Hand-over note after the customer visit

The customer hires out welding equipment by the month to small fabricators. They want a six-axis arc welding robot cell, complete with torch, wire feed and workbench. Their units are moved often and get driven into things, and most users have never programmed a robot. They would take 300 sets a year.

**What it must do**
- Carry 20 kg, centred 70 mm in front of the tool flange. Reach 1,895 mm from the first axis to the flange.
- Turn its three main axes at 90°/s or more, and return to a taught point within 0.1 mm.
- Weld right round an 88.9 mm pipe standing on the bench, in one pass.
- Let a welder teach a seam by guiding the torch by hand.
- Hold 2,000 N of work, spread over a bench that rolls and then stands level.

**Hard use**
- Weld spatter and dust; wrist sealed to IP54.
- After a full-speed run into the end of an axis's travel, the depot must mend it within a day with cheap spares.
- The depot must be able to set the axes' zeros again without a measuring system.

**What it must fit**
- Tool flange to ISO 9409-1-50-4-M6; torches with Euro connector; 300 mm spools of 15 kg.
- Three-phase 220 V for the robot.
- Their standard control cabinet (310 × 420 × 350 mm, 22 kg) and welding source (305 × 500 × 540 mm, 39 kg). The two travel together on a pallet truck whose forks are 85 mm high when lowered and 540 mm across.
- Standing units within 2 × 3 m of floor, supply leads and fencing apart. Whole set under 600 kg, for their tail lift.

**Money**
They will pay about €14,000 a set, so it should cost us no more than €10,000 to make.

**Our means**
We mould, machine, print, cut and bend sheet, weld and coat in house. Foundries, forges, extruders, spring makers and gear cutters nearby supply the rest, and drives and electrics come from catalogues.

---

**What 20 kg at full stretch asks of each axis**

I number the axes J1 to J6 from the floor. The shoulder sits 170 mm out from J1. The lower arm is 730 mm long, the forearm runs 110 mm above the elbow axis and is 825 mm long, and the flange is 164 mm beyond J5. Stretched out, that gives 170 + 730 + √(110² + 989²) = 1,895 mm.

With the load 70 mm in front of the flange, its lever about the shoulder is 1,795 mm, or 352 N m. The links (an estimated 43, 35, 14 and 5 kg) and a feeder of about 8 kg add some 730 N m. J2 must therefore hold about 1,080 N m, and J3 about 350. At J5 the load gives 196 N × 0.234 m = 46 N m, and the wrist itself about 3 more. J4 sees the same 49 N m when the wrist is bent square and turned on its side.

**Torch hose outside, wire feeder on the elbow**

A hollow wrist would hide the torch hose, but it needs large-bore reducers and a special torch. The price rules that out, and the hirer wants to fit stock torches. So the wrist is solid and the hose runs outside.

The cost is range. I estimate that the 1.2 m hose pack follows all of J5, but J4 only from about −80° to 180° and J6 from −170° to 130°. A path round a 100 mm tube needs J4 from −36° to 42°, J5 from −14° to 108° and J6 from −5° to 46°, so the pipe weld stays inside. The torch's neck is bent 22°, which helps the wire to lean to every side.

A feeder on the floor would need a much longer torch hose and take floor space. On the elbow it keeps the hose short. The full spool and its holder weigh 17.4 kg. At the elbow they would add about 125 N m to J2, more than it has spare, so they ride on the turret.

**Three heavy axes with room for wires**

J1 to J3 use cycloidal reducers. Planetary gears cost less, but their play at almost 1.9 m would spoil the 0.1 mm.

- J2: 9.55 N m × 145 × 0.85 gives about 1,175 N m against 1,080.
- J3: the servo could give 511 N m through 126:1; the reducer allows 412, against 350.
- J1 carries no weight, only acceleration. Its reducer allows 980 N m.

At 3,000 rpm J2 turns at 124°/s and J3 at 143°/s. Their limits are set at 140°/s, a little above the servo's rated speed, and 134°/s. J1 is held to 110°/s.

A servo on J1's axis would block the wires. It stands 105 mm aside instead, and its 22-tooth pinion drives an 83-tooth centre gear round a tube of 50 mm bore. Between their clips the wires are 475 mm long, so 155° of turn twists them 326° per metre. I chose loose, finely stranded cables for that.

**A slim forearm**

Driving J5 and J6 from behind the elbow through nested shafts would lighten the forearm, but it adds bevel gears, play and cost. I put small servos where they work, with strain wave reducers.

J4's servo lies above its axis and drives a hollow tube by belt, so the wrist's wires pass through the middle. It gives (2.39 × 1.3 − 1.8) × 50 = 65 N m, taken as 62, against 49. J5's servo lies across the fork. Its reducer allows 51 N m against 49, which is the tightest margin in the arm. J6 sits in the wrist body and may take 33 N m.

An O-ring at J6, silicone under the wrist's covers and a plug in J5's gauge hole are there to keep dust and spray out.

**Iron at the shoulder, aluminium beyond the elbow**

At 300 sets a year dies don't pay, and welded links would need jigs, stress relief and the same machining. The large links are sand castings with about 3 mm of stock on machined faces and drafted walls.

The base is cast iron; turret and lower arm are ductile iron, because they take the blows of the shoulder's stops, the hardest in the arm. The lower arm is a box with 10 mm walls. Even J2's peak of 3,060 N m on its shallowest section, 86 × 106 mm, stays under 60 MPa, so stiffness sets its size. Elbow housing, fork and wrist body are A356 aluminium, since every kilogram there loads J2. The foundry must deliver them in the T6 state.

Round pieces are turned, brackets are laser-cut and bent, and the elbow's cover is vacuum-formed ABS.

**Crashes, and finding zero again**

J1 to J3 each have one steel block with a polyurethane buffer at each end. It meets cast lugs 1.5° beyond the travel. At J2's peak torque the force is 3,060 N m / 0.142 m = 21.5 kN. A 4 mm deep pocket takes this push, so that the M12 screw only has to keep the block from tipping. A full-speed crash carries an estimated 400 J or more, which is beyond what these blocks absorb. Block and buffers are then changed; all three joints use the same sizes. But the rest of the blow reaches the cast lugs and the reducers, which are no cheap spares. Before release the solid block must become a crushable one that takes the whole blow at a force they can bear, even if that costs some degrees of travel; but the path round the tube takes J3 to 68° of its 75°, so that end can give up 6° at most. The new block's crushing force and length have yet to be worked out for each joint; the model still has the solid one. J4 to J6 have no stops yet; each needs one that spares its gears, wires and hose.

Zeros are set with plain gauges: an 8 mm key at J1 and J3, an 8 mm pin at J2, J4 and J6, and a 6 mm pin at J5.

**Teaching by hand**

Reading the hand's push from motor current fails behind reductions of up to 145:1, whose friction hides it. A six-axis force sensor under the flange feels it directly, and a handset beside the torch stores the points. It still needs the enabling switch and emergency stop that ISO 10218-1 asks for close to a hand-guided tool. The lead of sensor and handset runs in a conduit along the torch hose.

The arm's harness crosses J2 and J3 outside the lower arm, in two loops whose clamps lie in one plane, so the conduit bends and hardly twists. Two heavy-duty plugs behind the base free the arm from its cabinet.

**Stand, bench and pallet**

An arm bolted to the bench would shake the work, and the bench has to roll. The arm gets its own welded stand, 440 mm high, with eight M16 floor anchors. J2's peak torque pulls about 3,060 / (0.46 × 4) = 1.7 kN on each anchor of one side.

The bench is welded tube under a 6 mm top. Under 2,000 N spread evenly (2.9 kPa, 550 mm between rails) the top sags about 0.6 mm. Castors move it, and screw feet then lift them clear.

Cabinet and source share a pine pallet with 102 mm of fork height.

**Order of assembly and service**

The turret takes the J1 reducer, goes on the base, and both go on the stand. Shoulder drive, lower arm, elbow and forearm follow. J3's servo and reducer enter the elbow as one cartridge. The harnesses are pulled in, the joints greased, J1 to J5 zeroed, and the covers closed. J6 is zeroed once its tool flange is on. Torch, feeder and spool come last on the arm.

For service, the J4 belt comes free once the wrist's plugs under the elbow cover are parted. The encoder batteries slide out on a drawer. An axis must be zeroed again after its reducer or belt has been off.

**Check against the note**

- Reach 1,895 mm: met.
- 20 kg at 70 mm: not shown; J2 and J5 have 8% and 4% to spare on estimated masses. The links must be weighed and the sums redone, then tested.
- 90°/s: met; the slowest main axis is set to 110.
- 0.1 mm: to be tested.
- Round the pipe in one pass: met for axis travel. The hose's range is estimated one axis at a time, so hose and weld are to be tested.
- Hand teaching: provided, but for the handset's safety switches; to be tested.
- Bench, 2,000 N spread: met, 0.6 mm sag. It rolls and levels.
- IP54 wrist, spatter and dust: to be tested.
- Repair within a day after a crash: not met with the solid blocks, nor at J4 to J6; to be tested with the new stops.
- Zeros without a measuring system: met, with gauges at all six axes; what their play costs at the torch has yet to be worked out.
- Flange, Euro connector, spool and 220 V: met, with four M6 on a 50 mm circle, an M33 × 2 socket, a holder for 300 mm spools and 220 V servos.
- Pallet truck: met, 102 mm against 85, and 800 mm between the outer bearers against 540; the middle one, 70 mm wide, goes between the forks.
- Floor: met, about 1.75 × 2.6 m.
- Under 600 kg: 525 by estimate; to be weighed.
- Frequent moves: not shown. Arm and stand need lifting points and the pallet straps, which the model lacks; the customer must say whether floors may be drilled for the anchors.
- Cost: not costed; every part must be priced against the €10,000 before release. Sand castings, the solid wrist and catalogue drives serve it.

Weak spots still open: the hose limits J4 and J6. With J6 wound half a turn or more and J4 or J5 at its end too, the teaching lead may bend as tightly as 11 mm, so programs must stay away from there. A beginner won't know that, and a torn hose can bare a live welding lead. Whenever a torch is fitted, the controller must therefore keep J4 and J6 within the hose's range given above, or less if the hose test asks for it. The model still allows ±180° and ±360°, so this limit must be set first. Thick parts of the base, lower arm, elbow housing and fork may hide shrinkage voids of 1 to 2 cm³, so the first casting of each is cut open. The edges of large castings and plates are broken by hand before coating.

design.py (build123d, millimetres) builds the pieces and their assembly, and ends with product, the parts list, where each made piece names the folder of its shop programs. Its other words: bodies: what moves as one, the first standing still; joins: how the copies of a body hold; joints: a tree, each at 0 in the pose drawn; couples: gears, screws, belts and cables; cables: drawn only; order: each copy with the way it comes from, and how far; show: about six seconds of the product at work; stands: false if it is held, hung or bolted down; mounted: what a wall, door or bench holds; beside: lies by the product; carries: the load of its use; yearly: how many are made in a year; spec: the ratings, loads, sizes and flows of such a product; drives: what moves each axis; tools: tool points with their payload; harnesses: wires and cables with their ends, holds and runs, cut to length. Part 1 of 6:

FILE: design.py
"""Six-axis arc welding cell: a 20 kg, 1895 mm arm on its stand, with torch, feeder, spool, bench and supply pallet."""

import math
from functools import cache
from typing import NamedTuple

from build123d import *


# ---------------------------------------------------------------- axes and pose
STAND_HEIGHT = 440
SHOULDER_OUT, SHOULDER_UP = 170, 495
ARM_LENGTH = 730
ELBOW_OFFSET = 110
FOREARM_LENGTH = 825
WRIST_LENGTH = 164
POSE = {"J1": -5.5, "J2": -5, "J3": 1.5, "J4": 0, "J5": 93.5, "J6": 30}
TRAVEL = {"J1": (-155, 155), "J2": (-65, 140), "J3": (-110, 75), "J4": (-180, 180), "J5": (-115, 115), "J6": (-360, 360)}

# Each link has its own frame; the arm faces -y.
BASE = Pos(0, 0, STAND_HEIGHT)
TURRET = BASE * Rot(0, 0, POSE["J1"])
ARM = TURRET * Pos(0, -SHOULDER_OUT, SHOULDER_UP) * Rot(POSE["J2"], 0, 0)
ELBOW = ARM * Pos(0, 0, ARM_LENGTH) * Rot(POSE["J3"], 0, 0)
FOREARM = ELBOW * Pos(0, 0, ELBOW_OFFSET) * Rot(0, POSE["J4"], 0)
WRIST = FOREARM * Pos(0, -FOREARM_LENGTH, 0) * Rot(POSE["J5"] - 90, 0, 0)
TOOL = WRIST * Rot(0, 0, POSE["J6"])

# ---------------------------------------------------------------- features
PITCH = {3: 0.5, 4: 0.7, 5: 0.8, 6: 1, 8: 1.25, 10: 1.5, 12: 1.75, 16: 2, 33: 2}
CLEAR = {3: 3.4, 4: 4.5, 5: 5.5, 6: 6.6, 8: 9, 10: 11, 12: 13.5, 16: 17.5}
SINK = {3: 6.5, 4: 8, 5: 10, 6: 11, 8: 15, 10: 18, 12: 20, 16: 26}
FIT = 0.04  # comes off every pilot and spigot
SHAFT_PRESS = 0.01  # onto a bearing's shaft seat: one ring is pressed, the other slides
LEAD = 0.5  # lead-in chamfer of seats and spigots
SMALLEST_BORE = 10  # narrower holes in turned pieces are only drilled
DRAFT = 0.03  # slope of cast walls
STOCK = 3  # machining stock on castings
CUT = Mode.SUBTRACT
MIDDLE = (0, 0)


class Seat(NamedTuple):
    """A round recess or bore along an axis, cut from top to floor. inner: what is open already; fit: a pilot or bearing seat."""
    axis: str
    centre: tuple
    d: float
    top: float
    floor: float
    inner: float = 0
    fit: bool = False


class Pocket(NamedTuple):
    """A recess or window with round corners; with r = 0 it is a face, open all round."""
    axis: str
    centre: tuple
    size: tuple
    top: float
    floor: float
    r: float = 0


class Holes(NamedTuple):
    """Like holes from top to floor. kind: drilled, flat (a counterbore), reamed, reamed blind, tapped (blind) or tapped through."""
    axis: str
    centres: list
    d: float
    top: float
    floor: float
    kind: str = "drilled"


def spot(axis, centre, level):
    """The point at a level along an axis; centre holds the other two coordinates."""
    point = list(centre)
    point.insert("XYZ".index(axis), level)
    return tuple(point)


def way(axis, sign):
    return spot(axis, MIDDLE, 1 if sign > 0 else -1)


def plane(axis, level):
    return {"X": Plane.YZ.offset(level), "Y": Plane.XZ.offset(-level), "Z": Plane.XY.offset(level)}[axis]


def on(axis, centre, level, sign=1, turn=0):
    """The place of a round part whose own z runs along an axis."""
    return Location(Plane(spot(axis, centre, level), plane(axis, 0).x_dir, way(axis, sign))) * Rot(0, 0, turn)


def polar(radius, angle, centre=MIDDLE):
    return centre[0] + radius * math.cos(math.radians(angle)), centre[1] + radius * math.sin(math.radians(angle))


def circle_of(count, d, centre=MIDDLE, start=None):
    """A bolt circle; unless told otherwise its holes straddle the centre lines."""
    return [polar(d / 2, (180 / count if start is None else start) + 360 * k / count, centre) for k in range(count)]


def corners_of(width, height, centre=MIDDLE):
    return [(centre[0] + u * width / 2, centre[1] + v * height / 2) for u, v in ((1, 1), (-1, 1), (-1, -1), (1, -1))]


def swung(circles, angle, centre=MIDDLE):
    """Circles (u, v, radius) turned about the origin, which then moves to a centre."""
    return [(*polar(v, angle + 90, polar(u, angle, centre)), r) for u, v, r in circles]


def outline(circles):
    """The face inside a band laid counter-clockwise round circles (u, v, radius); radius 0 is a corner."""
    if len(circles) == 1:
        return Face(Wire.make_circle(circles[0][2], Plane(circles[0][:2])))
    normals = []
    for (u, v, r), (s, t, q) in zip(circles, circles[1:] + circles[:1]):
        normals.append(math.degrees(math.atan2(t - v, s - u) - math.acos((r - q) / math.hypot(s - u, t - v))))
    edges = []
    for k, (u, v, r) in enumerate(circles):
        before, after, (s, t, q) = normals[k - 1], normals[k], circles[(k + 1) % len(circles)]
        if r:
            edges.append(Edge.make_three_point_arc(*(polar(r, a, (u, v)) for a in (before, before + (after - before) % 360 / 2, after))))
        edges.append(Edge.make_line(polar(r, after, (u, v)), polar(q, after, (s, t))))
    return Face(Wire(edges))


def inset(circles, by):
    return [(u, v, r - by) for u, v, r in circles]


def crowned(u0, u1, v0, v1, r, parting):
    """A rounded rectangle whose two sides that cross the parting (u = 0 or v = 0) fall away from it by the draft."""
    if parting == "u":
        fall = DRAFT * max(u1, -u0)
        return [(u1 - r, v1 - r - fall, r), (0, v1, 0), (u0 + r, v1 - r - fall, r), (u0 + r, v0 + r + fall, r), (0, v0, 0), (u1 - r, v0 + r + fall, r)]
    return [(u, v, q) for v, u, q in reversed(crowned(v0, v1, u0, u1, r, "u"))]


def disc(axis, centres, d, a, b, mode=Mode.ADD):
    """Extrudes circles from level a to level b."""
    with BuildSketch(plane(axis, a)) as sketch:
        with Locations(*(centres if isinstance(centres, list) else [centres])):
            Circle(d / 2)
    extrude(sketch.sketch, amount=abs(b - a), dir=way(axis, b - a), mode=mode)


def slab(axis, centres, size, a, b, r=0, mode=Mode.ADD):
    """Extrudes rectangles with corner radius r from level a to level b."""
    with BuildSketch(plane(axis, a)) as sketch:
        with Locations(*(centres if isinstance(centres, list) else [centres])):
            RectangleRounded(*size, r) if r else Rectangle(*size)
    extrude(sketch.sketch, amount=abs(b - a), dir=way(axis, b - a), mode=mode)


def prism(axis, corners, a, b, mode=Mode.ADD):
    """Extrudes an outline of corners (u, v) or circles (u, v, radius)."""
    extrude(plane(axis, a) * outline([(*c, 0)[:3] for c in corners]), amount=abs(b - a), dir=way(axis, b - a), mode=mode)


def flow(axis, rows, ruled=True, mode=Mode.ADD):
    """Lofts through rows (level, circles of the outline there)."""
    loft([plane(axis, level) * outline(circles) for level, circles in rows], ruled=ruled, mode=mode)


def spin(profile, axis="Z", centre=MIDDLE, mode=Mode.ADD):
    """Revolves a profile of corners (diameter, level) or (diameter, level, fillet radius)."""
    with BuildSketch(Plane(on(axis, centre, 0) * Location(Plane.XZ))) as sketch:
        Polygon(*[(p[0] / 2, p[1]) for p in profile], align=None)
        for d, level, r in (p for p in profile if len(p) == 3):
            fillet(sketch.vertices().sort_by_distance((d / 2, level, 0))[0], r)
    revolve(sketch.sketch, Axis(spot(axis, centre, 0), way(axis, 1)), mode=mode)


def stepped(outside, inside=()):
    """The profile of a turned piece from its steps (diameter, from, to), with a lead-in on each end."""
    def side(steps, lead):
        points = [(d, z) for d, a, b in steps for z in (a, b)]
        (d0, z0), (d1, z1) = points[0], points[-1]
        return [(d0 - 2 * lead, z0), (d0, z0 + LEAD), *points[1:-1], (d1, z1 - LEAD), (d1 - 2 * lead, z1)]
    hole = inside[0][0] if inside else 0
    bore = side(inside, -LEAD) if hole >= SMALLEST_BORE else [(hole, outside[0][1]), (hole, outside[-1][2])]
    return side(outside, LEAD) + bore[::-1]


def drill_depth(holes):
    """A blind tapped hole is drilled two pitches past its thread."""
    return abs(holes.top - holes.floor) + (2 * PITCH[holes.d] if holes.kind == "tapped" else 0)


def machine(*cuts):
    """Takes seats, pockets and holes out of the part that is being built."""
    for cut in cuts:
        out = 1 if cut.top > cut.floor else -1
        if isinstance(cut, Pocket):
            slab(cut.axis, cut.centre, cut.size, cut.top, cut.floor, cut.r, CUT)
        elif isinstance(cut, Holes):
            disc(cut.axis, cut.centres, cut.d, cut.top, cut.floor, CUT)
            if cut.kind == "tapped":
                disc(cut.axis, cut.centres, round(cut.d - PITCH[cut.d], 1), cut.floor, cut.top - out * drill_depth(cut), CUT)
            if cut.kind == "reamed blind":
                disc(cut.axis, cut.centres, cut.d - 0.2, cut.floor, cut.floor - 2 * out, CUT)
        elif cut.fit:
            spin([(0, cut.floor), (cut.d, cut.floor), (cut.d, cut.top - out * LEAD), (cut.d + 2 * LEAD, cut.top), (0, cut.top)], cut.axis, cut.centre, CUT)
        else:
            disc(cut.axis, cut.centre, cut.d, cut.top, cut.floor, CUT)


def sunk(axis, centres, size, top, seat, floor):
    """Counterbored clearance holes for cap screws."""
    return Holes(axis, centres, CLEAR[size], top, floor), Holes(axis, centres, SINK[size], top, seat, "flat")


# Mastering. Only with its axis at zero does an 8 mm gauge key go into both slots of J1 or J3,
# an 8 mm gauge pin through the lower arm's ear into the turret (J2), or through a zero bar into the slot of J4 or J6.
GAUGE, ZERO_SLOT = 8, 14


def zero_slot(axis, centre, face, into, depth=GAUGE):
    return Pocket(axis, centre, (ZERO_SLOT, GAUGE), face, face + into * depth, 2.5)


def threads(*cuts):
    return [{"male": False, "d": c.d, "pitch": PITCH[c.d], "from": spot(c.axis, p, c.top), "to": spot(c.axis, p, c.floor)}
            for c in cuts if isinstance(c, Holes) and c.kind.startswith("tapped") for p in c.centres]


def at(frame, *point):
    return [round(v, 3) for v in (frame * Pos(*point)).position]


def toward(frame, *vector):
    return [round(v, 6) for v in (frame * Pos(*vector)).position - frame.position]


# ---------------------------------------------------------------- standard parts
CAP_HEAD = {3: (5.5, 2.5), 4: (7, 3), 5: (8.5, 4), 6: (10, 5), 8: (13, 6), 10: (16, 8), 12: (18, 10), 16: (24, 14)}  # ISO 4762: head, key


def hexagon(across, a, b, mode=Mode.ADD):
    with BuildSketch(Plane.XY.offset(a)) as sketch:
        RegularPolygon(across / 2, 6, major_radius=False)
    extrude(sketch.sketch, amount=b - a, mode=mode)


@cache
def make_screw(size, length):
    head, key = CAP_HEAD[size]
    with BuildPart() as part:
        spin([(0, -length), (size, -length), (size, 0), (head, 0), (head, 0.9 * size), (head - 0.2 * size, size), (0, size)])
        hexagon(key, 0.45 * size, size, CUT)
    return part.part


def screw_heads(axis, centres, size, level, sign):
    """The heads of a bought unit's own cap screws."""
    head, key = CAP_HEAD[size]
    disc(axis, centres, head, level, level + sign * size)
    with BuildSketch(plane(axis, level + sign * size)) as sketch:
        with Locations(*centres):
            RegularPolygon(key / 2, 6, major_radius=False)
    extrude(sketch.sketch, amount=size / 2, dir=way(axis, -sign), mode=CUT)


@cache
def make_set_screw(size, length):
    with BuildPart() as part:
        disc("Z", MIDDLE, size, 0, -length)
        hexagon(size / 2, -size / 2, 0, CUT)
    return part.part


@cache
def make_dowel(d, length):
    with BuildPart() as part:
        spin(stepped([(d, 0, length)]))
    return part.part


@cache
def make_diamond_pin(d, length):
    """Its upper half bears only on two lands, on +y and -y."""
    with BuildPart() as part:
        prism("Z", [(0.3 * d, 0), (0, 0.75 * d), (-0.3 * d, 0), (0, -0.75 * d)], length / 2, length)
        add(make_dowel(d, length), mode=Mode.INTERSECT)
        add(make_dowel(d + 0.015, length / 2))  # its shank is n6
    return part.part


@cache
def make_ring(bore, outside, width):
    with BuildPart() as part:
        disc("Z", MIDDLE, outside, 0, width)
        disc("Z", MIDDLE, bore, 0, width, CUT)
    return part.part


def make_bearing_ring(size, inner):
    """The balls are drawn as a ridge of the inner ring that runs in the outer ring's groove."""
    bore, outside, width = size
    seat, middle = (bore, (bore + outside) / 2 - 0.05) if inner else (outside, (bore + outside) / 2 + 0.05)
    with BuildPart() as part:
        spin([(seat, 0), (middle, 0), (middle, 0.3 * width), (middle + (outside - bore) / 5, width / 2), (middle, 0.7 * width), (middle, width), (seat, width)][::1 if inner else -1])
    return part.part


@cache
def make_o_ring(bore, cord):
    with BuildPart() as part:
        Torus((bore + cord) / 2, cord / 2)
    return part.part


@cache
def make_lip_seal(shaft, outside, width):
    with BuildPart() as part:
        spin([(shaft + 2, 0), (outside, 0), (outside, width), (outside - 4, width), (outside - 4, 2), (shaft + 5, 2), (shaft + 4, width), (shaft, width), (shaft, width - 2)])
    return part.part


def make_circlip(bore, outside, thick):
    with BuildPart() as part:
        add(make_ring(bore, outside, thick))
        slab("Z", (outside / 2, 0), (outside - bore + 2, 6), 0, thick, mode=CUT)
    return part.part


def gear_outline(teeth, module, backlash=0.12):
    """Involute teeth of 20 degrees, the first on +x."""
    pitch, pressure = module * teeth / 2, math.radians(20)
    base, tip, root = pitch * math.cos(pressure), pitch + module, pitch - 1.25 * module

    def half(radius):
        roll = math.acos(min(base / radius, 1))
        return math.degrees((math.pi * module / 2 - backlash) / (2 * pitch) + math.tan(pressure) - pressure - math.tan(roll) + roll)

    edges, low = [], max(base, root)
    for k in range(teeth):
        turn = 360 * k / teeth
        for side in (-1, 1):
            edges.append(Edge.make_three_point_arc(*(polar(r, turn + side * half(r)) for r in (low, (low + tip) / 2, tip))))
            if low > root:
                edges.append(Edge.make_line(polar(root, turn + side * half(low)), polar(low, turn + side * half(low))))
        edges.append(Edge.make_line(polar(tip, turn - half(tip)), polar(tip, turn + half(tip))))
        edges.append(Edge.make_line(polar(root, turn + half(low)), polar(root, turn + 360 / teeth - half(low))))
    return Face(Wire(edges))


# ---------------------------------------------------------------- servos: flange at z = 0, shaft along +z, sockets on +y
class Servo(NamedTuple):
    name: str
    square: int
    corners: int
    circle: int
    screw: int
    flange: int
    spigot: tuple
    shaft: tuple
    key: int
    end_screw: int
    stator: int
    brake: int
    cap: tuple
    sockets: tuple
    socket_height: int
    grams: tuple


BIG = Servo("AC servo motor 130 frame, 220 V 3 kW 9.55 Nm, with 24 V brake and absolute encoder", 130, 166, 145, 8, 14, (110, 5), (22, 55), 6, 6, 125, 168, (96, 220), (108, 190), 14, (6600, 2700, 1700, 500))
MID = Servo("AC servo motor 100 frame, 220 V 1.5 kW 4.77 Nm, with 24 V brake and absolute encoder", 100, 130, 115, 6, 10, (95, 3), (19, 45), 6, 6, 120, 160, (80, 195), (108, 176), 2, (3300, 1300, 1000, 300))
LIGHT = Servo("AC servo motor 80 frame, 220 V 750 W 2.39 Nm, with 24 V brake and absolute encoder", 80, 105, 90, 6, 8, (70, 3), (19, 35), 6, 5, 105, 128, (72, 150), (95, 138), 2, (1700, 650, 550, 150))
SMALL = Servo("AC servo motor 60 frame, 220 V 400 W 1.27 Nm, with 24 V brake and absolute encoder", 60, 80, 70, 5, 7, (50, 3), (14, 30), 5, 5, 88, 104, (56, 124), (80, 112), 2, (850, 350, 300, 100))


def servo_circle(servo, centre=MIDDLE):
    return circle_of(4, servo.circle, centre)


def socket_mouths(servo):
    """The mouths of the power socket and the encoder socket."""
    return (0, servo.square / 2 + servo.socket_height, -servo.sockets[0]), (0, servo.cap[0] / 2 + servo.socket_height, -servo.sockets[1])


def socket(servo, which):
    _, y, z = socket_mouths(servo)[which]
    if servo is BIG:
        slab("Y", (0, z), (32, 32), y - 22, y - 10, 3)
        disc("Y", (0, z), (26, 20)[which], y - 10, y)
    else:
        slab("Y", (0, z), (18, 13), y - 6, y, 1)


@cache
def make_stator(servo):
    journal, side = servo.shaft[0] + 3, (servo.square, servo.square)
    with BuildPart() as part:
        slab("Z", MIDDLE, side, 0, -servo.stator)
        disc("Z", MIDDLE, servo.corners, 0, -servo.stator, Mode.INTERSECT)
        disc("Z", MIDDLE, servo.spigot[0] - FIT, 0, servo.spigot[1])
        slab("Z", circle_of(4, servo.circle + 30), (SINK[servo.screw] + 22,) * 2, -servo.flange, -servo.stator, SINK[servo.screw] / 2, CUT)
        disc("Z", servo_circle(servo), CLEAR[servo.screw], 0, -servo.flange, CUT)
        disc("Z", MIDDLE, journal + 0.06, servo.spigot[1], -servo.stator, CUT)
        disc("Z", MIDDLE, servo.square / 2 + 1, -servo.flange - 4, 10 - servo.stator, CUT)
        socket(servo, 0)
    return part.part


@cache
def make_brake(servo):
    with BuildPart() as part:
        slab("Z", MIDDLE, (servo.square, servo.square), -servo.stator, -servo.brake)
        chamfer(part.edges().filter_by(Plane.XY), 1)
        slab("Z", circle_of(4, servo.circle + 30), (SINK[servo.screw] + 22,) * 2, -servo.stator, -servo.brake, SINK[servo.screw] / 2, CUT)
        disc("Z", MIDDLE, servo.shaft[0] + 4, -servo.stator, -servo.brake, CUT)
        disc("Z", MIDDLE, 0.6 * servo.square + 2, -servo.stator, -servo.stator - 6, CUT)
        if servo is BIG:
            screw_heads("Z", corners_of(108, 64), 5, -servo.brake, -1)
    return part.part


@cache
def make_encoder(servo):
    d, end = servo.cap
    with BuildPart() as part:
        spin([(d - 12, -servo.brake), (d, -servo.brake), (d, -end, d / 10), (0, -end), (0, 8 - end), (d - 12, 8 - end)])
        socket(servo, 1)
    return part.part


def keyed_end(d, key, a, b, screw):
    """A parallel key (DIN 6885) on +x between two levels, and the tapped hole in the shaft's end at b."""
    slab("X", (0, (a + b) / 2), (key, b - a - 4), 0, d / 2 + 0.4 * key, key / 2 - 0.1)
    disc("Z", MIDDLE, screw, b, b - 3 * screw, CUT)


def keyway_top(d, key):
    return d / 2 + 0.4 * key + 0.3


def keyway(d, key, a, b):
    slab("Z", (keyway_top(d, key) / 2, 0), (keyway_top(d, key), key), a, b, mode=CUT)


def end_thread(screw, level):
    return threads(Holes("Z", [MIDDLE], screw, level, level - 3 * screw, "tapped"))


def shaft_shoulder(servo):
    return servo.spigot[1] + 1


@cache
def make_rotor(servo):
    d, length = servo.shaft
    with BuildPart() as part:
        disc("Z", MIDDLE, d + 3, shaft_shoulder(servo), -servo.brake - 6)
        spin(stepped([(d - 0.02, 0, length)]))
        disc("Z", MIDDLE, servo.square / 2, -servo.flange - 4.1, 10.1 - servo.stator)  # magnets
        disc("Z", MIDDLE, 0.6 * servo.square, -servo.stator - 0.5, -servo.stator - 5.5)  # brake disc
        disc("Z", MIDDLE, servo.cap[0] - 20, -servo.brake - 6, -servo.brake - 8)  # code disc
        keyed_end(d, servo.key, shaft_shoulder(servo), length, servo.end_screw)
    return part.part


# ---------------------------------------------------------------- reducers: output face at z = 0, input toward +z
class Reducer(NamedTuple):
    name: str
    ratio: float
    output: list  # steps (diameter, from, to); the case runs round them on its own bearings
    hollow: list
    case: list
    case_screws: tuple  # centres, size
    output_screws: tuple  # count, circle, size, depth
    grams: tuple
    grease_way: tuple = ()  # through the output, whose face goes on with liquid gasket


J1_GEAR = Reducer("hollow cycloidal reducer 100C, 36.75:1, with centre gear", 36.75, [(176, 0, 24), (160, 24, 52), (170, 52, 62)], [(62, 0, 45), (80.1, 45, 62), (90.1, 49.9, 56.1)],
                  [(250, 14, 49), (200, 49, 62)], (circle_of(12, 228, start=0)[1:], 10), (9, 140, 12, 22), (7500, 10000, 2000), (75, 0))
J2_GEAR = Reducer("cycloidal reducer 125N, 145:1, with input gear", 145, [(170, 0, 22), (150, 22, 60), (160, 60, 72)], [(26, 5, 52), (42, 52, 72)],
                  [(221, 11, 51), (176, 51, 75)], (circle_of(12, 198), 10), (12, 140, 10, 20), (5600, 8300, 450), (0, -40))
J3_GEAR = Reducer("cycloidal reducer 42N, 126:1, with input gear", 126, [(118, 0, 22), (100, 22, 54), (110, 54, 64)], [(24, 5, 42), (37, 42, 64)],
                  [(158, 13, 41), (126, 41, 66)], (circle_of(12, 145), 6), (9, 94, 10, 20), (2700, 3600, 300), (0, -28))
J4_GEAR = Reducer("hollow-shaft strain wave reducer size 40, 50:1", -50, [(144, 0, 16), (120, 16, 34), (128, 34, 46)], [(25.1, 0, 15), (102, 15, 46)],
                  [(172, 5, 48), (140, 48, 56)], (circle_of(12, 158), 5), (8, 128, 6, 14), (2300, 2000, 900))
J5_GEAR = Reducer("strain wave reducer size 25 with input shaft, 50:1", -50, [(68, 0, 8), (74, 8, 16), (62, 16, 26)], [(52, 14, 26)],
                  [(86, 5, 23), (110, 23, 33)], (circle_of(8, 98), 5), (8, 42, 6, 12), (750, 550, 250))
J6_GEAR = Reducer("strain wave reducer size 20, 50:1", -50, [(70, 0, 12), (54, 12, 30), (58, 30, 42)], [(46, 14, 42)],
                  [(90, 3, 45), (60, 45, 49)], (circle_of(8, 80), 4), (8, 60, 5, 10), (520, 380, 110))
J1_BORE = J1_GEAR.hollow[0][0]
O_RING_CORD, O_RING_GROOVE = 2, 1.6
SEAL_CONE = (4, 6)  # what the 18 degree lead-in of a seal's land takes off its diameter, and its length


def flange_of(reducer):
    return max(reducer.case)


def pilot_of(reducer):
    return min(reducer.case)[0]


def case_circle(reducer, centre=MIDDLE):
    return [(centre[0] + u, centre[1] + v) for u, v in reducer.case_screws[0]]


def output_circle(reducer, centre=MIDDLE):
    return circle_of(*reducer.output_screws[:2], centre)


def output_holes(reducer):
    return Holes("Z", output_circle(reducer), reducer.output_screws[2], 0, reducer.output_screws[3], "tapped through")


def head_seat(reducer):
    """The level on which the heads of the case's screws bear."""
    _, front, back = flange_of(reducer)
    return back if reducer is J5_GEAR else front + reducer.case_screws[1] + 1


def o_ring_place(reducer):
    return Pos(0, 0, flange_of(reducer)[2] - O_RING_GROOVE / 2)


def make_reducer_case(reducer, shaft=0):
    (centres, size), (_, front, back), pilot = reducer.case_screws, flange_of(reducer), pilot_of(reducer)
    with BuildPart() as part:
        spin(stepped([(d - FIT, a, b) for d, a, b in reducer.case]))
        for d, a, b in reducer.output:
            disc("Z", MIDDLE, d + 0.06, a - 0.05, b + 0.05, CUT)
        disc("Z", MIDDLE, (shaft or reducer.output[-1][0]) + 0.06, reducer.output[-1][1], reducer.case[-1][2], CUT)
        disc("Z", centres, CLEAR[size], front, back, CUT)
        if reducer is J6_GEAR:
            disc("Z", circle_of(len(centres), 88), 14, 16, back - 7, CUT)  # flutes, in which the screws lie open
            ring_groove(85, back - 12, back - 7)  # waist under its flange
        if reducer is not J5_GEAR:
            disc("Z", centres, SINK[size], front, head_seat(reducer), CUT)
            spin([(pilot - FIT, back), (pilot - FIT, back - O_RING_GROOVE), (pilot + 5.4, back - O_RING_GROOVE), (pilot + 5.4, back)], mode=CUT)  # O-ring groove
    return part.part


def make_reducer_output(reducer):
    with BuildPart() as part:
        spin(stepped([(d - FIT, a, b) for d, a, b in reducer.output]))
        for d, a, b in reducer.hollow:
            disc("Z", MIDDLE, d, a, b, CUT)
        if reducer.grease_way:
            disc("Z", reducer.grease_way, 8, 0, reducer.output[-1][2], CUT)
        if reducer is J1_GEAR:
            spin([(0, 0), (J1_BORE + 3, 0), (J1_BORE, 4), (0, 4)], mode=CUT)  # leads the cable tube's O-ring in
        machine(output_holes(reducer))
    return part.part


INPUT_WEB = 6  # between the shaft's end and the head of its screw


def make_input_gear(servo, hub, shank, length):
    """The keyed sun gear of a cycloidal reducer, in its servo's coordinates."""
    d, end = servo.shaft
    with BuildPart() as part:
        spin(stepped([(hub, shaft_shoulder(servo) + 1, end + 4 - SEAL_CONE[1]), (hub - SEAL_CONE[0], end + 4, end + 5), (shank, end + 5, length)]))
        disc("Z", MIDDLE, d, 0, end, CUT)
        keyway(d, servo.key, 0, end)
        machine(*sunk("Z", [MIDDLE], servo.end_screw, length, end + INPUT_WEB, end))
    return part.part


MODULE, PINION_TEETH, CENTRE_TEETH = 2, 22, 83
J1_BEARING, J1_JOURNAL = (70, 90, 10), 96  # the centre gear runs between this bearing in the turret and the reducer's own


def make_centre_gear():
    with BuildPart() as part:
        extrude(Pos(0, 0, 75) * Rot(0, 0, 180 / CENTRE_TEETH) * gear_outline(CENTRE_TEETH, MODULE), amount=16, dir=(0, 0, 1))
        disc("Z", MIDDLE, 80, 45.1, 75)
        disc("Z", MIDDLE, 90, 50, 56)  # the reducer's ball bearing
        spin(stepped([(J1_BEARING[0] + 6, 90, J1_JOURNAL), (J1_BEARING[0] + SHAFT_PRESS, J1_JOURNAL, J1_JOURNAL + J1_BEARING[2])]))
        disc("Z", MIDDLE, J1_BORE, 45, J1_JOURNAL + J1_BEARING[2], CUT)
    return part.part


DRIVE_END, DRIVE_BORE = 35, 28
DRIVE_KEY, KEY_FLOOR = (5, 16, 3), 15.6  # low parallel key, DIN 6885-3; a set screw bears on each
J4_SOCKET = (60, 84)
J4_SET_SCREW = Holes("X", [(0, 74)], 6, 26, 16, "tapped through")


def make_j4_wave_generator():
    with BuildPart() as part:
        spin(stepped([(100, 26, 45.9), (52, 45.9, J4_SOCKET[1])], [(DRIVE_BORE, 26, J4_SOCKET[0]), (DRIVE_END, *J4_SOCKET)]))
        keyway(DRIVE_END, DRIVE_KEY[0], *J4_SOCKET)
        machine(J4_SET_SCREW)
    return part.part


J5_SHAFT = (35, 53)


def make_j5_wave_generator():
    with BuildPart() as part:
        spin(stepped([(50, 15, 25.9), (20, 25.9, J5_SHAFT[0]), (SMALL.shaft[0] - 0.02, *J5_SHAFT)]))
        keyed_end(SMALL.shaft[0], SMALL.key, *J5_SHAFT, SMALL.end_screw)
    return part.part


HUB_END = SMALL.shaft[1] + 0.5  # hubs stand proud of the shaft, so that the end screw clamps them
J6_HUB_TOP = HUB_END + 2


def make_j6_wave_generator():
    start = shaft_shoulder(SMALL)
    with BuildPart() as part:
        spin([(0, start), (19.5, start), (22, start + 3.5), (22, 20), (44, 20), (44, J6_HUB_TOP, LEAD), (0, J6_HUB_TOP)])  # the cone leads it into its seal
        disc("Z", MIDDLE, SMALL.shaft[0], 0, HUB_END, CUT)
        keyway(SMALL.shaft[0], SMALL.key, 0, HUB_END)
        disc("Z", MIDDLE, CLEAR[SMALL.end_screw], HUB_END, J6_HUB_TOP, CUT)
    return part.part


# ---------------------------------------------------------------- pieces that several joints share
# J1 to J3 each have one block, sunk in a pocket that takes the blow off its screw. A buffer on each end meets a cast lug square.
STOP, STOP_SUNK, STOP_SCREW, STOP_SEAT = (40, 25, 30), 4, 12, 13
BUFFER, BUFFER_STUD = (25, 8), (6, 6)  # diameter and length
BUFFER_LEVEL, STOP_REACH = STOP[2] - BUFFER[0] / 2, STOP[0] / 2 + BUFFER[1]
OVERRUN = 1.5  # degrees from each end of the travel to its stop
STOP_ANGLES = {joint: (low - OVERRUN, high + OVERRUN) for joint, (low, high) in TRAVEL.items()}
LUG_END, LUG_CORNER = -98, 3
STOP_CUTS = [*sunk("Z", [MIDDLE], STOP_SCREW, STOP[2], STOP_SEAT, 0),
             *(Holes("X", [(0, BUFFER_LEVEL)], BUFFER_STUD[0], side * STOP[0] / 2, side * 9, "tapped through") for side in (1, -1))]


@cache
def make_limit_block():
    with BuildPart() as part:
        slab("Z", MIDDLE, STOP[:2], 0, STOP[2])
        machine(*STOP_CUTS)
    return part.part


@cache
def make_buffer():
    (d, thick), (stud, length) = BUFFER, BUFFER_STUD
    with BuildPart() as part:
        spin([(0, -length), (stud, -length), (stud, 0), (d, 0), (d, thick, 1.5), (0, thick)])
    return part.part


def stop_seat(axis, centre, face, into, thread, kind="tapped"):
    """The pocket and the thread for a limit block."""
    floor = face + into * STOP_SUNK
    return Pocket(axis, centre, (STOP[0] + 0.2, STOP[1] + 11), face, floor, 4.5), Holes(axis, [centre], STOP_SCREW, floor, floor + into * thread, kind)


def stop_lug(radius, angle, side, centre=MIDDLE, root=0):
    """A cast lug from the parting along -x. It meets the block that has turned by angle from +z, clockwise (side 1) or not (-1)."""
    face, back = STOP_REACH + LUG_CORNER, STOP_REACH + 30
    corners = [(face, radius - 10 - root), (back, radius - 19 - root), (back, radius - 6), (face, radius + 10)]
    lug = swung([(side * u, v, LUG_CORNER) for u, v in corners[::side]], angle, centre)
    flow("X", [(0, inset(lug, -2.5)), (LUG_END, lug)])


class Angle(NamedTuple):
    """A bent angle: the foot lies along +x, the leg stands at x = 0. Holes are (along, across, diameter).
    The leg may go on as a wing, whose outline goes round circles (across, along, radius)."""
    foot: float
    leg: float
    width: float
    thick: float
    foot_holes: list
    leg_holes: tuple = ()
    wing: tuple = ()


def wing(leg, width, holes, r=12):
    """From the end of a leg to two holes (across, along), counter-clockwise."""
    return [(-width / 2, leg, 0), (width / 2, leg, 0), *((*c, r) for c in holes)]


def make_angle(angle, *cuts):
    t = angle.thick  # the inside radius is one thickness
    with BuildPart() as part:
        with BuildSketch(Plane.XZ) as section:
            Polygon((0, 0), (angle.foot, 0), (angle.foot, t), (t, t), (t, angle.leg), (0, angle.leg), align=None)
            fillet(section.vertices().sort_by_distance((t, t, 0))[0], t)
            fillet(section.vertices().sort_by_distance((0, 0, 0))[0], 2 * t)
        extrude(amount=angle.width / 2, both=True)
        if angle.wing:
            prism("X", angle.wing, 0, t)
        for x, y, d in angle.foot_holes:
            disc("Z", (x, y), d, 0, t, CUT)
        for z, y, d in angle.leg_holes:
            disc("X", (y, z), d, 0, t, CUT)
        machine(*cuts)
    return part.part


def channel(width, height, thick, y0, y1):
    """A bent channel along y, its back on z = 0."""
    with BuildSketch(plane("Y", y0)) as section:
        with Locations((0, height)):
            RectangleRounded(width, 2 * height, 2 * thick)
            RectangleRounded(width - 2 * thick, 2 * (height - thick), thick, mode=CUT)
            Rectangle(width, height, align=(Align.CENTER, Align.MIN), mode=CUT)
    extrude(section.sketch, amount=y1 - y0, dir=(0, 1, 0))


TIE_MOUNT_SEAT = 2


@cache
def make_tie_mount():
    with BuildPart() as part:
        slab("Z", (5, 0), (22, 12), 0, TIE_MOUNT_SEAT, 2)
        slab("Z", (10, 0), (10, 12), 0, 6)
        slab("X", (0, 3), (6, 2), 5, 15, mode=CUT)
        disc("Z", MIDDLE, CLEAR[4], 0, TIE_MOUNT_SEAT, CUT)
    return part.part


class HoseClamp(NamedTuple):
    """Two elastomer jaws under a steel cover plate, DIN 3015-1. It stands on z = 0, its bore along y."""
    bore: float
    length: int
    height: int
    pitch: int


J2_CLAMP, J3_CLAMP, PACK_CLAMP = HoseClamp(26.9, 59, 42, 40), HoseClamp(32, 71, 58, 52), HoseClamp(30, 59, 42, 40)
JAW_WIDTH, JAW_COVER = 30, 3


def jaw_screws(clamp, centre=MIDDLE, turn=0):
    return circle_of(2, clamp.pitch, centre, turn)


@cache
def make_jaw(clamp, upper):
    levels = clamp.height / 2, (clamp.height + JAW_COVER) * upper
    with BuildPart() as part:
        slab("Z", MIDDLE, (clamp.length, JAW_WIDTH), *levels, 6)
        disc("Y", (0, clamp.height / 2), clamp.bore, -JAW_WIDTH, JAW_WIDTH, CUT)
        disc("Z", jaw_screws(clamp), CLEAR[6], *levels, CUT)
    return part.part


CLIP_BORE, CLIP_WIDTH, CLIP_EYE, CLIP_TAB = 22, 20, (22, 14), 2  # rubber-lined clip, DIN 3016-1; its screw is at the origin


@cache
def make_cushion_clip():
    reach, rise = CLIP_EYE
    with BuildPart() as part:
        disc("Y", CLIP_EYE, 2 * rise - 0.4, -CLIP_WIDTH / 2, CLIP_WIDTH / 2)
        slab("Z", (reach / 2 - 3, 0), (reach + 10, CLIP_WIDTH - 4), 0, CLIP_TAB, 3)
        disc("Y", CLIP_EYE, CLIP_BORE, -CLIP_WIDTH, CLIP_WIDTH, CUT)
        disc("Z", MIDDLE, CLEAR[6], 0, CLIP_TAB, CUT)
    return part.part


# A zero bar bridges the reducer's case at J4 and at J6. Its screw is at the origin, between two dowels
ZERO_BAR, ZERO_BAR_HEEL, ZERO_REACH, ZERO_DOWEL = (73, 30, 8), 7, 58.5, (4, 16)
ZERO_BAR_CUTS = [Holes("Z", [MIDDLE], CLEAR[5], ZERO_BAR[2], 0), Holes("Z", circle_of(2, 18), ZERO_DOWEL[0], ZERO_BAR[2], 0, "reamed"),
                 Holes("Z", [(ZERO_REACH, 0)], GAUGE, ZERO_BAR[2], 0, "reamed")]


@cache
def make_zero_bar():
    with BuildPart() as part:
        slab("Z", (ZERO_BAR[0] / 2 - ZERO_BAR_HEEL, 0), ZERO_BAR[:2], 0, ZERO_BAR[2])
        machine(*ZERO_BAR_CUTS)
    return part.part


def zero_bar_seat(centre, face, turn):
    """The holes for a zero bar in a face that looks along -x."""
    dowels = [c[:2] for c in swung([(*c, 0) for c in ZERO_BAR_CUTS[1].centres], turn, centre)]
    return Holes("X", [centre], 5, face, face + 9, "tapped"), Holes("X", dowels, ZERO_DOWEL[0], face, face + 9, "reamed blind")


# Welding current coupling, size 35-50, IEC 60974-12: half a turn draws the pin's lug tight behind the socket's collar
CURRENT_PIN, CURRENT_LUG, CURRENT_PLUG = (13, 22), (-14, -18), 70


@cache
def make_current_plug():
    d, length = CURRENT_PIN
    with BuildPart() as part:
        spin([(0, -length), (d - FIT, -length, 1), (d - FIT, 0), (30, 0), (30, 45, 8), (21, CURRENT_PLUG), (0, CURRENT_PLUG)])
        slab("Z", (d / 2, 0), (5, 4), *CURRENT_LUG)
    return part.part


def current_socket_room():
    d, length = CURRENT_PIN
    with BuildPart() as part:
        disc("Z", MIDDLE, d, 1, -length - 1)
        disc("Z", MIDDLE, d + 7, CURRENT_LUG[0], CURRENT_LUG[1] - 1)
        slab("Z", (-d / 2, 0), (6, 5), 1, CURRENT_LUG[1])
    return part.part


# Belt stages of J4 and J5, HTD 5M
BELT_PITCH, BELT_WIDTH, TOOTH_WIDTH = 5, 10, 11.5
GROOVE_DEPTH, GROOVE_ROOT, GROOVE_TIP, GROOVE_FLARE = 2.16, 1.56, 0.48, 7  # the 5M groove: depth, root and tip radius, angle of each flank
MOTOR_TEETH, J4_TEETH, J5_TEETH = 30, 39, 45
J4_BELT, J5_BELT = 340, 525
TEETH_FROM = HUB_END - TOOTH_WIDTH  # pulleys are drawn in the small servo's coordinates
PULLEY_FLANGE = (52, 5)


def tip_d(teeth):
    return round(teeth * BELT_PITCH / math.pi - 1.14, 2)


def belt_centres(length, teeth):
    straight = length - BELT_PITCH * (teeth + MOTOR_TEETH) / 2
    return round((straight + math.sqrt(straight ** 2 - 2 * (BELT_PITCH * (teeth - MOTOR_TEETH) / math.pi) ** 2)) / 4, 1)


J4_CENTRES, J5_CENTRES = belt_centres(J4_BELT, J4_TEETH), belt_centres(J5_BELT, J5_TEETH)
J4_LIFT = LIGHT.shaft[1] - SMALL.shaft[1]  # J4's longer shaft carries its belt this much farther out


def motor_pulley_profile(servo):
    d, start = servo.shaft[0], shaft_shoulder(servo) - J4_LIFT * (servo is LIGHT)
    return stepped([(d + 12, start, 14), (PULLEY_FLANGE[0], 14, TEETH_FROM), (tip_d(MOTOR_TEETH), TEETH_FROM, HUB_END)], [(d, start, HUB_END)])


J5_PULLEY = stepped([(30, 12, TEETH_FROM), (tip_d(J5_TEETH), TEETH_FROM, HUB_END)], [(SMALL.shaft[0], 12, HUB_END)])
LINER_BEARING = (25, 42, 9)  # it carries the free end of the cable tube, and slides off it with the J4 pulley
LINER_SEAT, LINER_PRESS = 16, 0.028  # an N7 seat; a circlip keeps the ring in it when the aluminium is hot
LINER_CLIP = (38, 44.5, 1.75)  # DIN 472, for a 42 bore
LINER_CLIP_GROOVE = (LINER_CLIP[1], LINER_SEAT + LINER_BEARING[2], LINER_SEAT + LINER_BEARING[2] + 1.85)
J4_PULLEY = stepped([(39, -J4_LIFT, 2 - J4_LIFT), (52, 2 - J4_LIFT, TEETH_FROM), (tip_d(J4_TEETH), TEETH_FROM, HUB_END)], [(DRIVE_END, -J4_LIFT, LINER_SEAT), (LINER_BEARING[1] - LINER_PRESS, LINER_SEAT, HUB_END)])
PULLEY_SET_SCREW = Holes("X", [(0, 5)], 6, 26, 16, "tapped through")


def groove_side(teeth):
    """The +y side of the groove on +x: the root arc's centre, both ends of the flank, the tip arc's centre and its end."""
    r = tip_d(teeth) / 2
    root = (r - GROOVE_DEPTH + GROOVE_ROOT, 0)
    along, across = polar(root[0], GROOVE_FLARE)
    flank = math.sqrt((r - GROOVE_TIP) ** 2 - (GROOVE_ROOT + GROOVE_TIP - across) ** 2) - along
    low = polar(GROOVE_ROOT, 90 + GROOVE_FLARE, root)
    high = polar(flank, GROOVE_FLARE, low)
    tip = polar(GROOVE_TIP, 90 + GROOVE_FLARE, high)
    return root, low, high, tip, polar(GROOVE_TIP, -GROOVE_FLARE, tip)


def grooves(teeth):
    root, low, high, tip, crest = groove_side(teeth)
    run_out = polar(0.4, 90 - GROOVE_FLARE, crest)
    with BuildSketch() as groove:
        with BuildLine():
            Line(low, high)
            RadiusArc(high, crest, -GROOVE_TIP)
            Polyline(crest, run_out, (run_out[0] + 2, 0))
            mirror(about=Plane.XZ)
            CenterArc(root, GROOVE_ROOT, 90 + GROOVE_FLARE, 180 - 2 * GROOVE_FLARE)
        make_face()
    with BuildSketch(Plane.XY.offset(TEETH_FROM)) as sketch:
        with PolarLocations(0, teeth):
            add(groove.sketch)
    extrude(sketch.sketch, amount=TOOTH_WIDTH, dir=(0, 0, 1), mode=CUT)


def make_motor_pulley(servo):
    with BuildPart() as part:
        spin(motor_pulley_profile(servo))
        grooves(MOTOR_TEETH)
        keyway(servo.shaft[0], servo.key, -J4_LIFT, HUB_END)
    return part.part


def make_j5_pulley():
    with BuildPart() as part:
        spin(J5_PULLEY)
        grooves(J5_TEETH)
        keyway(SMALL.shaft[0], SMALL.key, 0, HUB_END)
    return part.part


def make_j4_pulley():
    with BuildPart() as part:
        spin(J4_PULLEY)
        grooves(J4_TEETH)
        keyway(DRIVE_END, DRIVE_KEY[0], -J4_LIFT, HUB_END)
        disc("Z", MIDDLE, *LINER_CLIP_GROOVE, CUT)
        machine(PULLEY_SET_SCREW)
    return part.part


def make_pulley_flange():
    return make_ring(CLEAR[SMALL.end_screw], *PULLEY_FLANGE)


def make_belt(teeth, centres):
    """The motor's pulley is at the origin, the driven one on -y."""
    wheels = [(0, 0, tip_d(MOTOR_TEETH) / 2 + 0.02), (0, -centres, tip_d(teeth) / 2 + 0.02)]
    start = TEETH_FROM + (TOOTH_WIDTH - BELT_WIDTH) / 2
    with BuildPart() as part:
        prism("Z", inset(wheels, -1.7), start, start + BELT_WIDTH)  # drawn without its teeth
        prism("Z", wheels, start, start + BELT_WIDTH, CUT)
    return part.part


MOTOR_PLATE = (98, 66, 6)
PLATE_SLOTS = {SMALL: (84, 40), LIGHT: (104, 28)}
PLATE_RIMS = {SMALL: [(*c, 9) for c in corners_of(MOTOR_PLATE[0] - 18, MOTOR_PLATE[1] - 18)],
              LIGHT: [(side * u, side * v, r) for side in (1, -1) for u, v, r in ((52, 16, 8), (33, 33, 9), (-33, 33, 9), (-52, 16, 8))]}


def motor_plate_cuts(servo):
    return [Seat("Z", MIDDLE, servo.spigot[0], 0, MOTOR_PLATE[2] + 0.5, servo.spigot[0] - 2, True),
            Holes("Z", servo_circle(servo), servo.screw, 0, MOTOR_PLATE[2], "tapped through")]


def make_motor_plate(servo):
    with BuildPart() as part:
        with BuildSketch():
            add(outline(PLATE_RIMS[servo]))
            with Locations(*corners_of(*PLATE_SLOTS[servo])):
                SlotOverall(9.5, CLEAR[5], rotation=90, mode=CUT)  # 2 mm each way to tension the belt
        extrude(amount=MOTOR_PLATE[2])
        machine(*motor_plate_cuts(servo))
    return part.part


def tie_bridge(x, y, z):
    """Takes two cross bars and a bridge for the harness's tie out of a core."""
    disc("X", [(y - 14, z), (y + 14, z)], 10, -100, 100, CUT)
    disc("Y", (x, z), 8, y - 14, y + 14, CUT)


def core_print(axis, centre, d, a, b):
    """A round core print that lies in the parting, with a pointed end."""
    spin([(0, a), (d, a), (d, b), (0, b + math.copysign(d / 4, b - a))], axis, centre)


# ---------------------------------------------------------------- base, behind the bench
FOOT, FOOT_THICK, ANCHORS, LOCATING_HOLES = 370, 22, corners_of(310, 310), corners_of(330, 200)
DRUM_D, DRUM_TOP, DECK, J1_FACE = 296, 245, (183, 205), 201
BOX_WIDTH, BOX_TOP, BOX_FACE, BOX_CENTRE, BOX_WINDOW = 176, 192, 225, (0, 104), (132, 140)
J1_TUBE_D, J1_TUBE_SEAT, J1_TUBE_BORE, J1_TUBE_TOP = 60, 58, 50, 335
PLATE_HOLES = corners_of(152, 150)
BASE_BAR, BASE_BAR_UNDER = 116, 92  # the harness is clipped under this cross bar
BASE_CLIP_HOLE = Holes("Z", [(-CLIP_EYE[0], BASE_BAR)], 6, BASE_BAR_UNDER, BASE_BAR_UNDER + 12, "tapped through")
EARTH_RIB, EARTH_FACE = (48, 202, 116), 198  # inner edge, front and level of the rib behind the window; its bare, milled face
EARTH_TERMINAL, EARTH_WAYS, EARTH_PITCH, EARTH_AT = (9, 92, 9), 9, 8, (EARTH_RIB[0] + 8, EARTH_RIB[2])
EARTH_TERMINAL_HOLES = Holes("Y", circle_of(2, 82, EARTH_AT), 4, EARTH_FACE, EARTH_FACE - 8, "tapped")
DRAWER_RAIL = (48, 43, 51)  # inner edge, underside and top of the ribs that keep the battery drawer from tipping
J1_STOP = (-30, -165)
J1_DRAIN, DRAIN_FACE, DRAIN_WELL = (0, 192), DRUM_D / 2, (J1_GEAR.grease_way[0] + 4, 0)
BASE_CUTS = [
    Pocket("Z", (0, 20), (FOOT + 4, FOOT + 50), -STOCK, 0),
    Pocket("Z", (0, FOOT / 2 + 25), (BOX_WIDTH + 40, 50), 0, 3, 11),  # only the square foot bears on the stand
    Holes("Z", ANCHORS, CLEAR[16], 0, FOOT_THICK + 2),
    Holes("Z", LOCATING_HOLES, 8, 0, FOOT_THICK + 2, "reamed"),
    Seat("Z", MIDDLE, 166, DECK[0] - STOCK, DECK[0], 44),
    Holes("Z", ANCHORS, 34, FOOT_THICK + 2, FOOT_THICK, "flat"),
    Seat("Z", MIDDLE, 200, DECK[1] + STOCK, DECK[1], 44),
    Seat("Z", MIDDLE, J1_GEAR.output[0][0], DECK[1], J1_FACE, 44, True),
    Seat("Z", MIDDLE, J1_TUBE_SEAT, J1_FACE, DECK[0] - 1, 44, True),
    Holes("Z", output_circle(J1_GEAR), CLEAR[12], J1_FACE, DECK[0]),
    Holes("Z", [DRAIN_WELL], 12, J1_FACE, J1_DRAIN[1] - 5, "flat"),
    zero_slot("Z", (-DRUM_D / 2, 0), DRUM_TOP, -1),
    Pocket("Y", (0, BOX_TOP / 2), (BOX_WIDTH + 20, BOX_TOP + 10), BOX_FACE + 6, BOX_FACE),
    Pocket("Y", BOX_CENTRE, BOX_WINDOW, BOX_FACE, BOX_FACE - 16, 12),
    Holes("Y", [(x, BOX_CENTRE[1] + z) for x, z in PLATE_HOLES], 5, BOX_FACE, BOX_FACE - 10, "tapped"),
    Pocket("Y", EARTH_AT, (18, EARTH_TERMINAL[1] + 12), EARTH_RIB[1], EARTH_FACE, 6.5),
    EARTH_TERMINAL_HOLES,
    Holes("X", [J1_DRAIN], 18, DRAIN_FACE + 3, DRAIN_FACE, "flat"),
    Holes("X", [J1_DRAIN], 10 - PITCH[10], DRAIN_FACE, DRAIN_WELL[0] + 3),
    Holes("X", [J1_DRAIN], 10, DRAIN_FACE, DRAIN_FACE - 12, "tapped"),
]


def base_pattern():
    with BuildPart() as part:
        flow("Z", [(-STOCK, [(*c, 30) for c in ANCHORS]), (FOOT_THICK + 2, [(*c, 29) for c in ANCHORS])])
        spin([(0, 10), (340, 10), (340, FOOT_THICK + 2), (DRUM_D + 14, FOOT_THICK + 2, 10), (DRUM_D, DRUM_TOP, 3), (274, DRUM_TOP, 3),
              (270, DECK[1] - 5, 6), (198, DECK[1] - 5), (194, DECK[1] + STOCK), (0, DECK[1] + STOCK)])
        box = [(*c, 12) for c in corners_of(BOX_WIDTH - 24, 100, (0, BOX_FACE - 59.8))]
        flow("Z", [(-STOCK, inset(box, -3.6)), (BOX_TOP, box)])
        (x, y), (low, high), reach = J1_STOP, STOP_ANGLES["J1"], STOP_REACH + LUG_CORNER
        lug = swung([(x + reach, y + v, LUG_CORNER) for v in (21, -10)], high) + swung([(x - reach, y + v, LUG_CORNER) for v in (-3, 33)], low)
        flow("Z", [(BOX_TOP - 5, inset(lug, -1.5)), (DRUM_TOP - 1, lug)])  # J1's buffers meet the two ends of this lug
    return part.part


def base_core():
    with BuildPart() as part:
        spin([(0, -40), (280, -40), (286, -STOCK), (276, DECK[0] - STOCK, 12), (46, DECK[0] - STOCK), (46, DECK[1] + STOCK), (42, DECK[1] + 30), (0, DECK[1] + 30)])
        slab("Y", BOX_CENTRE, (BOX_WIDTH - 24, 150), 100, BOX_FACE - 15, 20)
        slab("X", (BASE_BAR, BASE_BAR_UNDER + 6), (24, 12), -100, 100, 2, CUT)
        edge, under, top = DRAWER_RAIL
        slab("Z", [(side * (edge + 20), BOX_FACE - 45) for side in (-1, 1)], (40, 80), under, top, 4, CUT)
        slab("Y", (EARTH_RIB[0] + 20, EARTH_RIB[2]), (40, EARTH_TERMINAL[1] + 4), EARTH_RIB[1], EARTH_FACE - 12, 4, CUT)
    return part.part

def make_base():
    with BuildPart() as part:
        add(base_pattern())
        add(base_core(), mode=CUT)
        machine(*BASE_CUTS, BASE_CLIP_HOLE)
    return part.part


def make_earth_terminal():
    wide, long, high = EARTH_TERMINAL
    x, levels = EARTH_AT[0], [EARTH_AT[1] + EARTH_PITCH * (k - EARTH_WAYS // 2) for k in range(EARTH_WAYS)]
    with BuildPart() as part:
        slab("Y", EARTH_AT, (wide, long), EARTH_FACE, EARTH_FACE + high)
        disc("X", [(EARTH_FACE + high / 2, z) for z in levels], 5, x - wide, x + wide / 4, CUT)
        screw_heads("Y", [(x, z) for z in levels], 4, EARTH_FACE + high, 1)
        disc("Y", EARTH_TERMINAL_HOLES.centres, CLEAR[4], EARTH_FACE, EARTH_FACE + high, CUT)
    return part.part


J1_TUBE = stepped([(J1_TUBE_SEAT + 0.07, DECK[0], J1_FACE), (J1_BORE - 0.2, J1_FACE, J1_FACE + 28), (J1_TUBE_D, J1_FACE + 31, J1_TUBE_TOP - 1 - SEAL_CONE[1]),
                   (J1_TUBE_D - SEAL_CONE[0], J1_TUBE_TOP - 1, J1_TUBE_TOP)],  # the wide land centres the turret before the cone meets its seal
                  [(J1_TUBE_BORE + 4, DECK[0], DECK[0] + 1), (J1_TUBE_BORE, DECK[0] + 6, J1_TUBE_TOP - 5), (J1_TUBE_BORE + 2, J1_TUBE_TOP - 1, J1_TUBE_TOP)])
J1_TUBE_RING, J1_RING_LEVEL = J1_BORE - 2 * O_RING_CORD, J1_FACE + 17  # this O-ring keeps J1's grease out of the base
J1_TUBE_GROOVE = (J1_BORE - 2 * O_RING_GROOVE, J1_RING_LEVEL - 1.35, J1_RING_LEVEL + 1.35)


def ring_groove(d, a, b):
    spin([(d, a), (d + 6, a), (d + 6, b), (d, b)], mode=CUT)


def make_j1_cable_tube():
    with BuildPart() as part:
        spin(J1_TUBE)
        ring_groove(*J1_TUBE_GROOVE)
    return part.part


CONNECTOR_PLATE = (170, 168, 4)
GASKET, GASKET_FITTED = 1.5, 1.25
PLATE_PLACE = on("Y", BOX_CENTRE, BOX_FACE + GASKET_FITTED, 1, 180)  # its own y is up
INLETS, INLET_HOLES, INLET_CUTOUT = [(0, 48), (0, -2)], (103, 32), (82, 35)  # size 16B bulkhead housing
INLET_SCREWS = Holes("Z", [p for c in INLETS for p in corners_of(*INLET_HOLES, c)], 4, CONNECTOR_PLATE[2], 0, "tapped through")
# The shelf is a drawer: two screws free it, and cells and board slide out through the plate while they stay plugged in.
# Its long tail stays under the base's rails, and a screw head under it meets the plate when the cells are out.
SHELF_LEVEL, SHELF_SLOT, DRAWER_FRONT = 38, (113, 32), (138, 48, 3)
SLOT_AT = (0, SHELF_LEVEL - 0.4 + SHELF_SLOT[1] / 2 - BOX_CENTRE[1])
SHELF_SCREWS = Holes("Z", circle_of(2, 126, SLOT_AT, 0), 4, CONNECTOR_PLATE[2], 0, "tapped through")
BOARD = (64, 36, 1.6)
BOARD_HOLES, BATTERY_HOLES = corners_of(56, 28), circle_of(2, 70, start=0)
BOARD_ON_SHELF, STANDOFF, SHORT_STANDOFF, SHELF_STOP = (75, 26), 8, 5, 121
SHELF = Angle(24, 180, 112, 2, [],
              [(SHELF_STOP, 0, 4.2)] + [(BOARD_ON_SHELF[0] + u, side * BOARD_ON_SHELF[1] + v, 4.2) for side, holes in ((1, BOARD_HOLES), (-1, BATTERY_HOLES)) for u, v in holes])
SHELF_FACE = BOX_FACE + CONNECTOR_PLATE[2] + 2 * GASKET_FITTED


def make_connector_plate():
    with BuildPart() as part:
        with BuildSketch():
            RectangleRounded(*CONNECTOR_PLATE[:2], 8)
            with Locations(*INLETS):
                RectangleRounded(*INLET_CUTOUT, 2, mode=CUT)
            with Locations(SLOT_AT):
                RectangleRounded(*SHELF_SLOT, 0.8, mode=CUT)
            with Locations(*PLATE_HOLES):
                Circle(CLEAR[5] / 2, mode=CUT)
        extrude(amount=CONNECTOR_PLATE[2])
        machine(INLET_SCREWS, SHELF_SCREWS)
    return part.part


def gasket(centre, size, opening, r, holes, screw):
    with BuildPart() as part:
        slab("Z", centre, size, 0, GASKET, 8)
        slab("Z", centre, opening, 0, GASKET, r, CUT)
        disc("Z", holes, CLEAR[screw], 0, GASKET, CUT)
    return part.part


def make_plate_gasket():
    return gasket(MIDDLE, CONNECTOR_PLATE[:2], BOX_WINDOW, 12, PLATE_HOLES, 5)


def make_drawer_gasket():
    return gasket(SLOT_AT, DRAWER_FRONT[:2], SHELF_SLOT, 0.8, SHELF_SCREWS.centres, 4)


def make_drawer_front():
    with BuildPart() as part:
        slab("Z", SLOT_AT, DRAWER_FRONT[:2], 0, DRAWER_FRONT[2], 8)
        disc("Z", SHELF_SCREWS.centres, CLEAR[4], 0, DRAWER_FRONT[2], CUT)
    return part.part


def make_battery_shelf():
    return make_angle(SHELF)


def make_battery_board():
    with BuildPart() as part:
        slab("Z", MIDDLE, BOARD[:2], 0, BOARD[2])
        disc("Z", BOARD_HOLES, 3.2, 0, BOARD[2], CUT)
    return part.part


@cache
def make_standoff(length):
    return make_ring(3, 4.2, length)


def make_battery_pack():
    with BuildPart() as part:
        slab("Z", MIDDLE, (80, 32), 0, 6, 4)
        disc("X", [(-7.6, 10), (7.6, 10)], 14.5, -25, 25)
        slab("Z", [(-27, 0), (27, 0)], (4, 32), 0, 18)
        disc("Z", BATTERY_HOLES, CLEAR[3], 0, 6, CUT)
    return part.part


INLET_HEIGHT, HOOD_HEIGHT = 28, 78


@cache
def make_inlet():
    with BuildPart() as part:
        slab("Z", MIDDLE, (113, 43), 0, 4, 4)
        slab("Z", MIDDLE, (93, 43), 4, INLET_HEIGHT, 5)
        slab("Z", MIDDLE, (78, 33), -8, 0, 2)
        disc("X", (0, 16), 8, -50, 50)  # pivots of the locking lever, which isn't drawn
        slab("Z", MIDDLE, (84, 34), 16, INLET_HEIGHT, 2, CUT)
        disc("Z", corners_of(*INLET_HOLES), CLEAR[4], 0, 4, CUT)
    return part.part


@cache
def make_hood():
    with BuildPart() as part:
        slab("Z", MIDDLE, (93, 43), INLET_HEIGHT, HOOD_HEIGHT - 14, 5)
        fillet(part.edges().group_by(Axis.Z)[-1], 4)
        slab("Z", MIDDLE, (84, 34), 16, INLET_HEIGHT, 2)
        hexagon(36, HOOD_HEIGHT - 14, HOOD_HEIGHT)
    return part.part


# ---------------------------------------------------------------- turret
J2_AXIS = (-SHOULDER_OUT, SHOULDER_UP)
TURRET_FACE, TURRET_DECK, J1_PAD, POST_PAD = J1_FACE + flange_of(J1_GEAR)[2], 310, 345, 184
J1_MOTOR = (MODULE * (PINION_TEETH + CENTRE_TEETH) / 2, 0)
RING_R, J2_FACE, J2_PAD, J2_STOP_R = 128, -107, 10, 142
RING_FACE = J2_FACE + flange_of(J2_GEAR)[2]
GEAR_ROOM = 297
J1_TUBE_SEAL, J1_SEAL, J2_SEAL = (J1_TUBE_D, 75, 8), (55, 72, 8), (40, 55, 8)
J1_SEAL_FLOOR, J2_SEAL_FLOOR = 322, -14
J1_BEARING_FLOOR = J1_FACE + J1_JOURNAL + J1_BEARING[2] + 0.5
J1_TUBE_SEAL_FLOOR = J1_BEARING_FLOOR + J1_TUBE_SEAL[2]
BOOT_SEAT, BOOT_FLOOR = J1_TUBE_D + 6, J1_PAD - 6
J2_ZERO = (119, -65)  # radius and angle of the holes for the gauge pin, under and behind the axis
J2_PLUGS, J1_PLUGS = circle_of(2, 158, J2_AXIS, 0), [(-72, 30)]  # fresh grease passes through each reducer: down to the base's drain, and from the arm's plug
# The wires lie loose and greased in J1's tube. The mast holds them on the axis, so that all their length from the base takes up the twist
MAST_LEVEL, MAST_PAD, MAST_THICK, MAST_END = 455, CLIP_EYE[1], 6, (90, 490)
MAST_FOOT = (-60, MAST_LEVEL)
MAST_HOLES = circle_of(2, 22, MAST_FOOT, 0)
MAST_THREADS = Holes("Z", [(CLIP_EYE[0], MAST_LEVEL), *jaw_screws(J2_CLAMP, MAST_END, -90)], 6, MAST_THICK, 0, "tapped through")
# The conduit crosses J2 and J3 outside the lower arm, in loops round the axes. Both clamps of a loop lie in one plane, so that it only bends.
TOOLING_PAD = -230  # the lower arm's outer face, on which its clamps stand
OUTRIGGER_AT, OUTRIGGER_END, OUTRIGGER_TILT = (TOOLING_PAD, 70), (120, 160), 20
OUTRIGGER_THREADS = Holes("X", jaw_screws(J2_CLAMP, OUTRIGGER_END, OUTRIGGER_TILT - 90), 6, 0, 6, "tapped through")
OUTRIGGER = Angle(150, 40, 30, 6, [(119, 0, CLEAR[6]), (139, 0, CLEAR[6])], wing=wing(40, 30, OUTRIGGER_THREADS.centres))
OUTRIGGER_HOLES = [(OUTRIGGER_AT[0] + x, OUTRIGGER_AT[1]) for x, _, _ in OUTRIGGER.foot_holes]
POST_Y = 40
POST_HOLES = [(POST_Y, 288), (POST_Y, 312)]
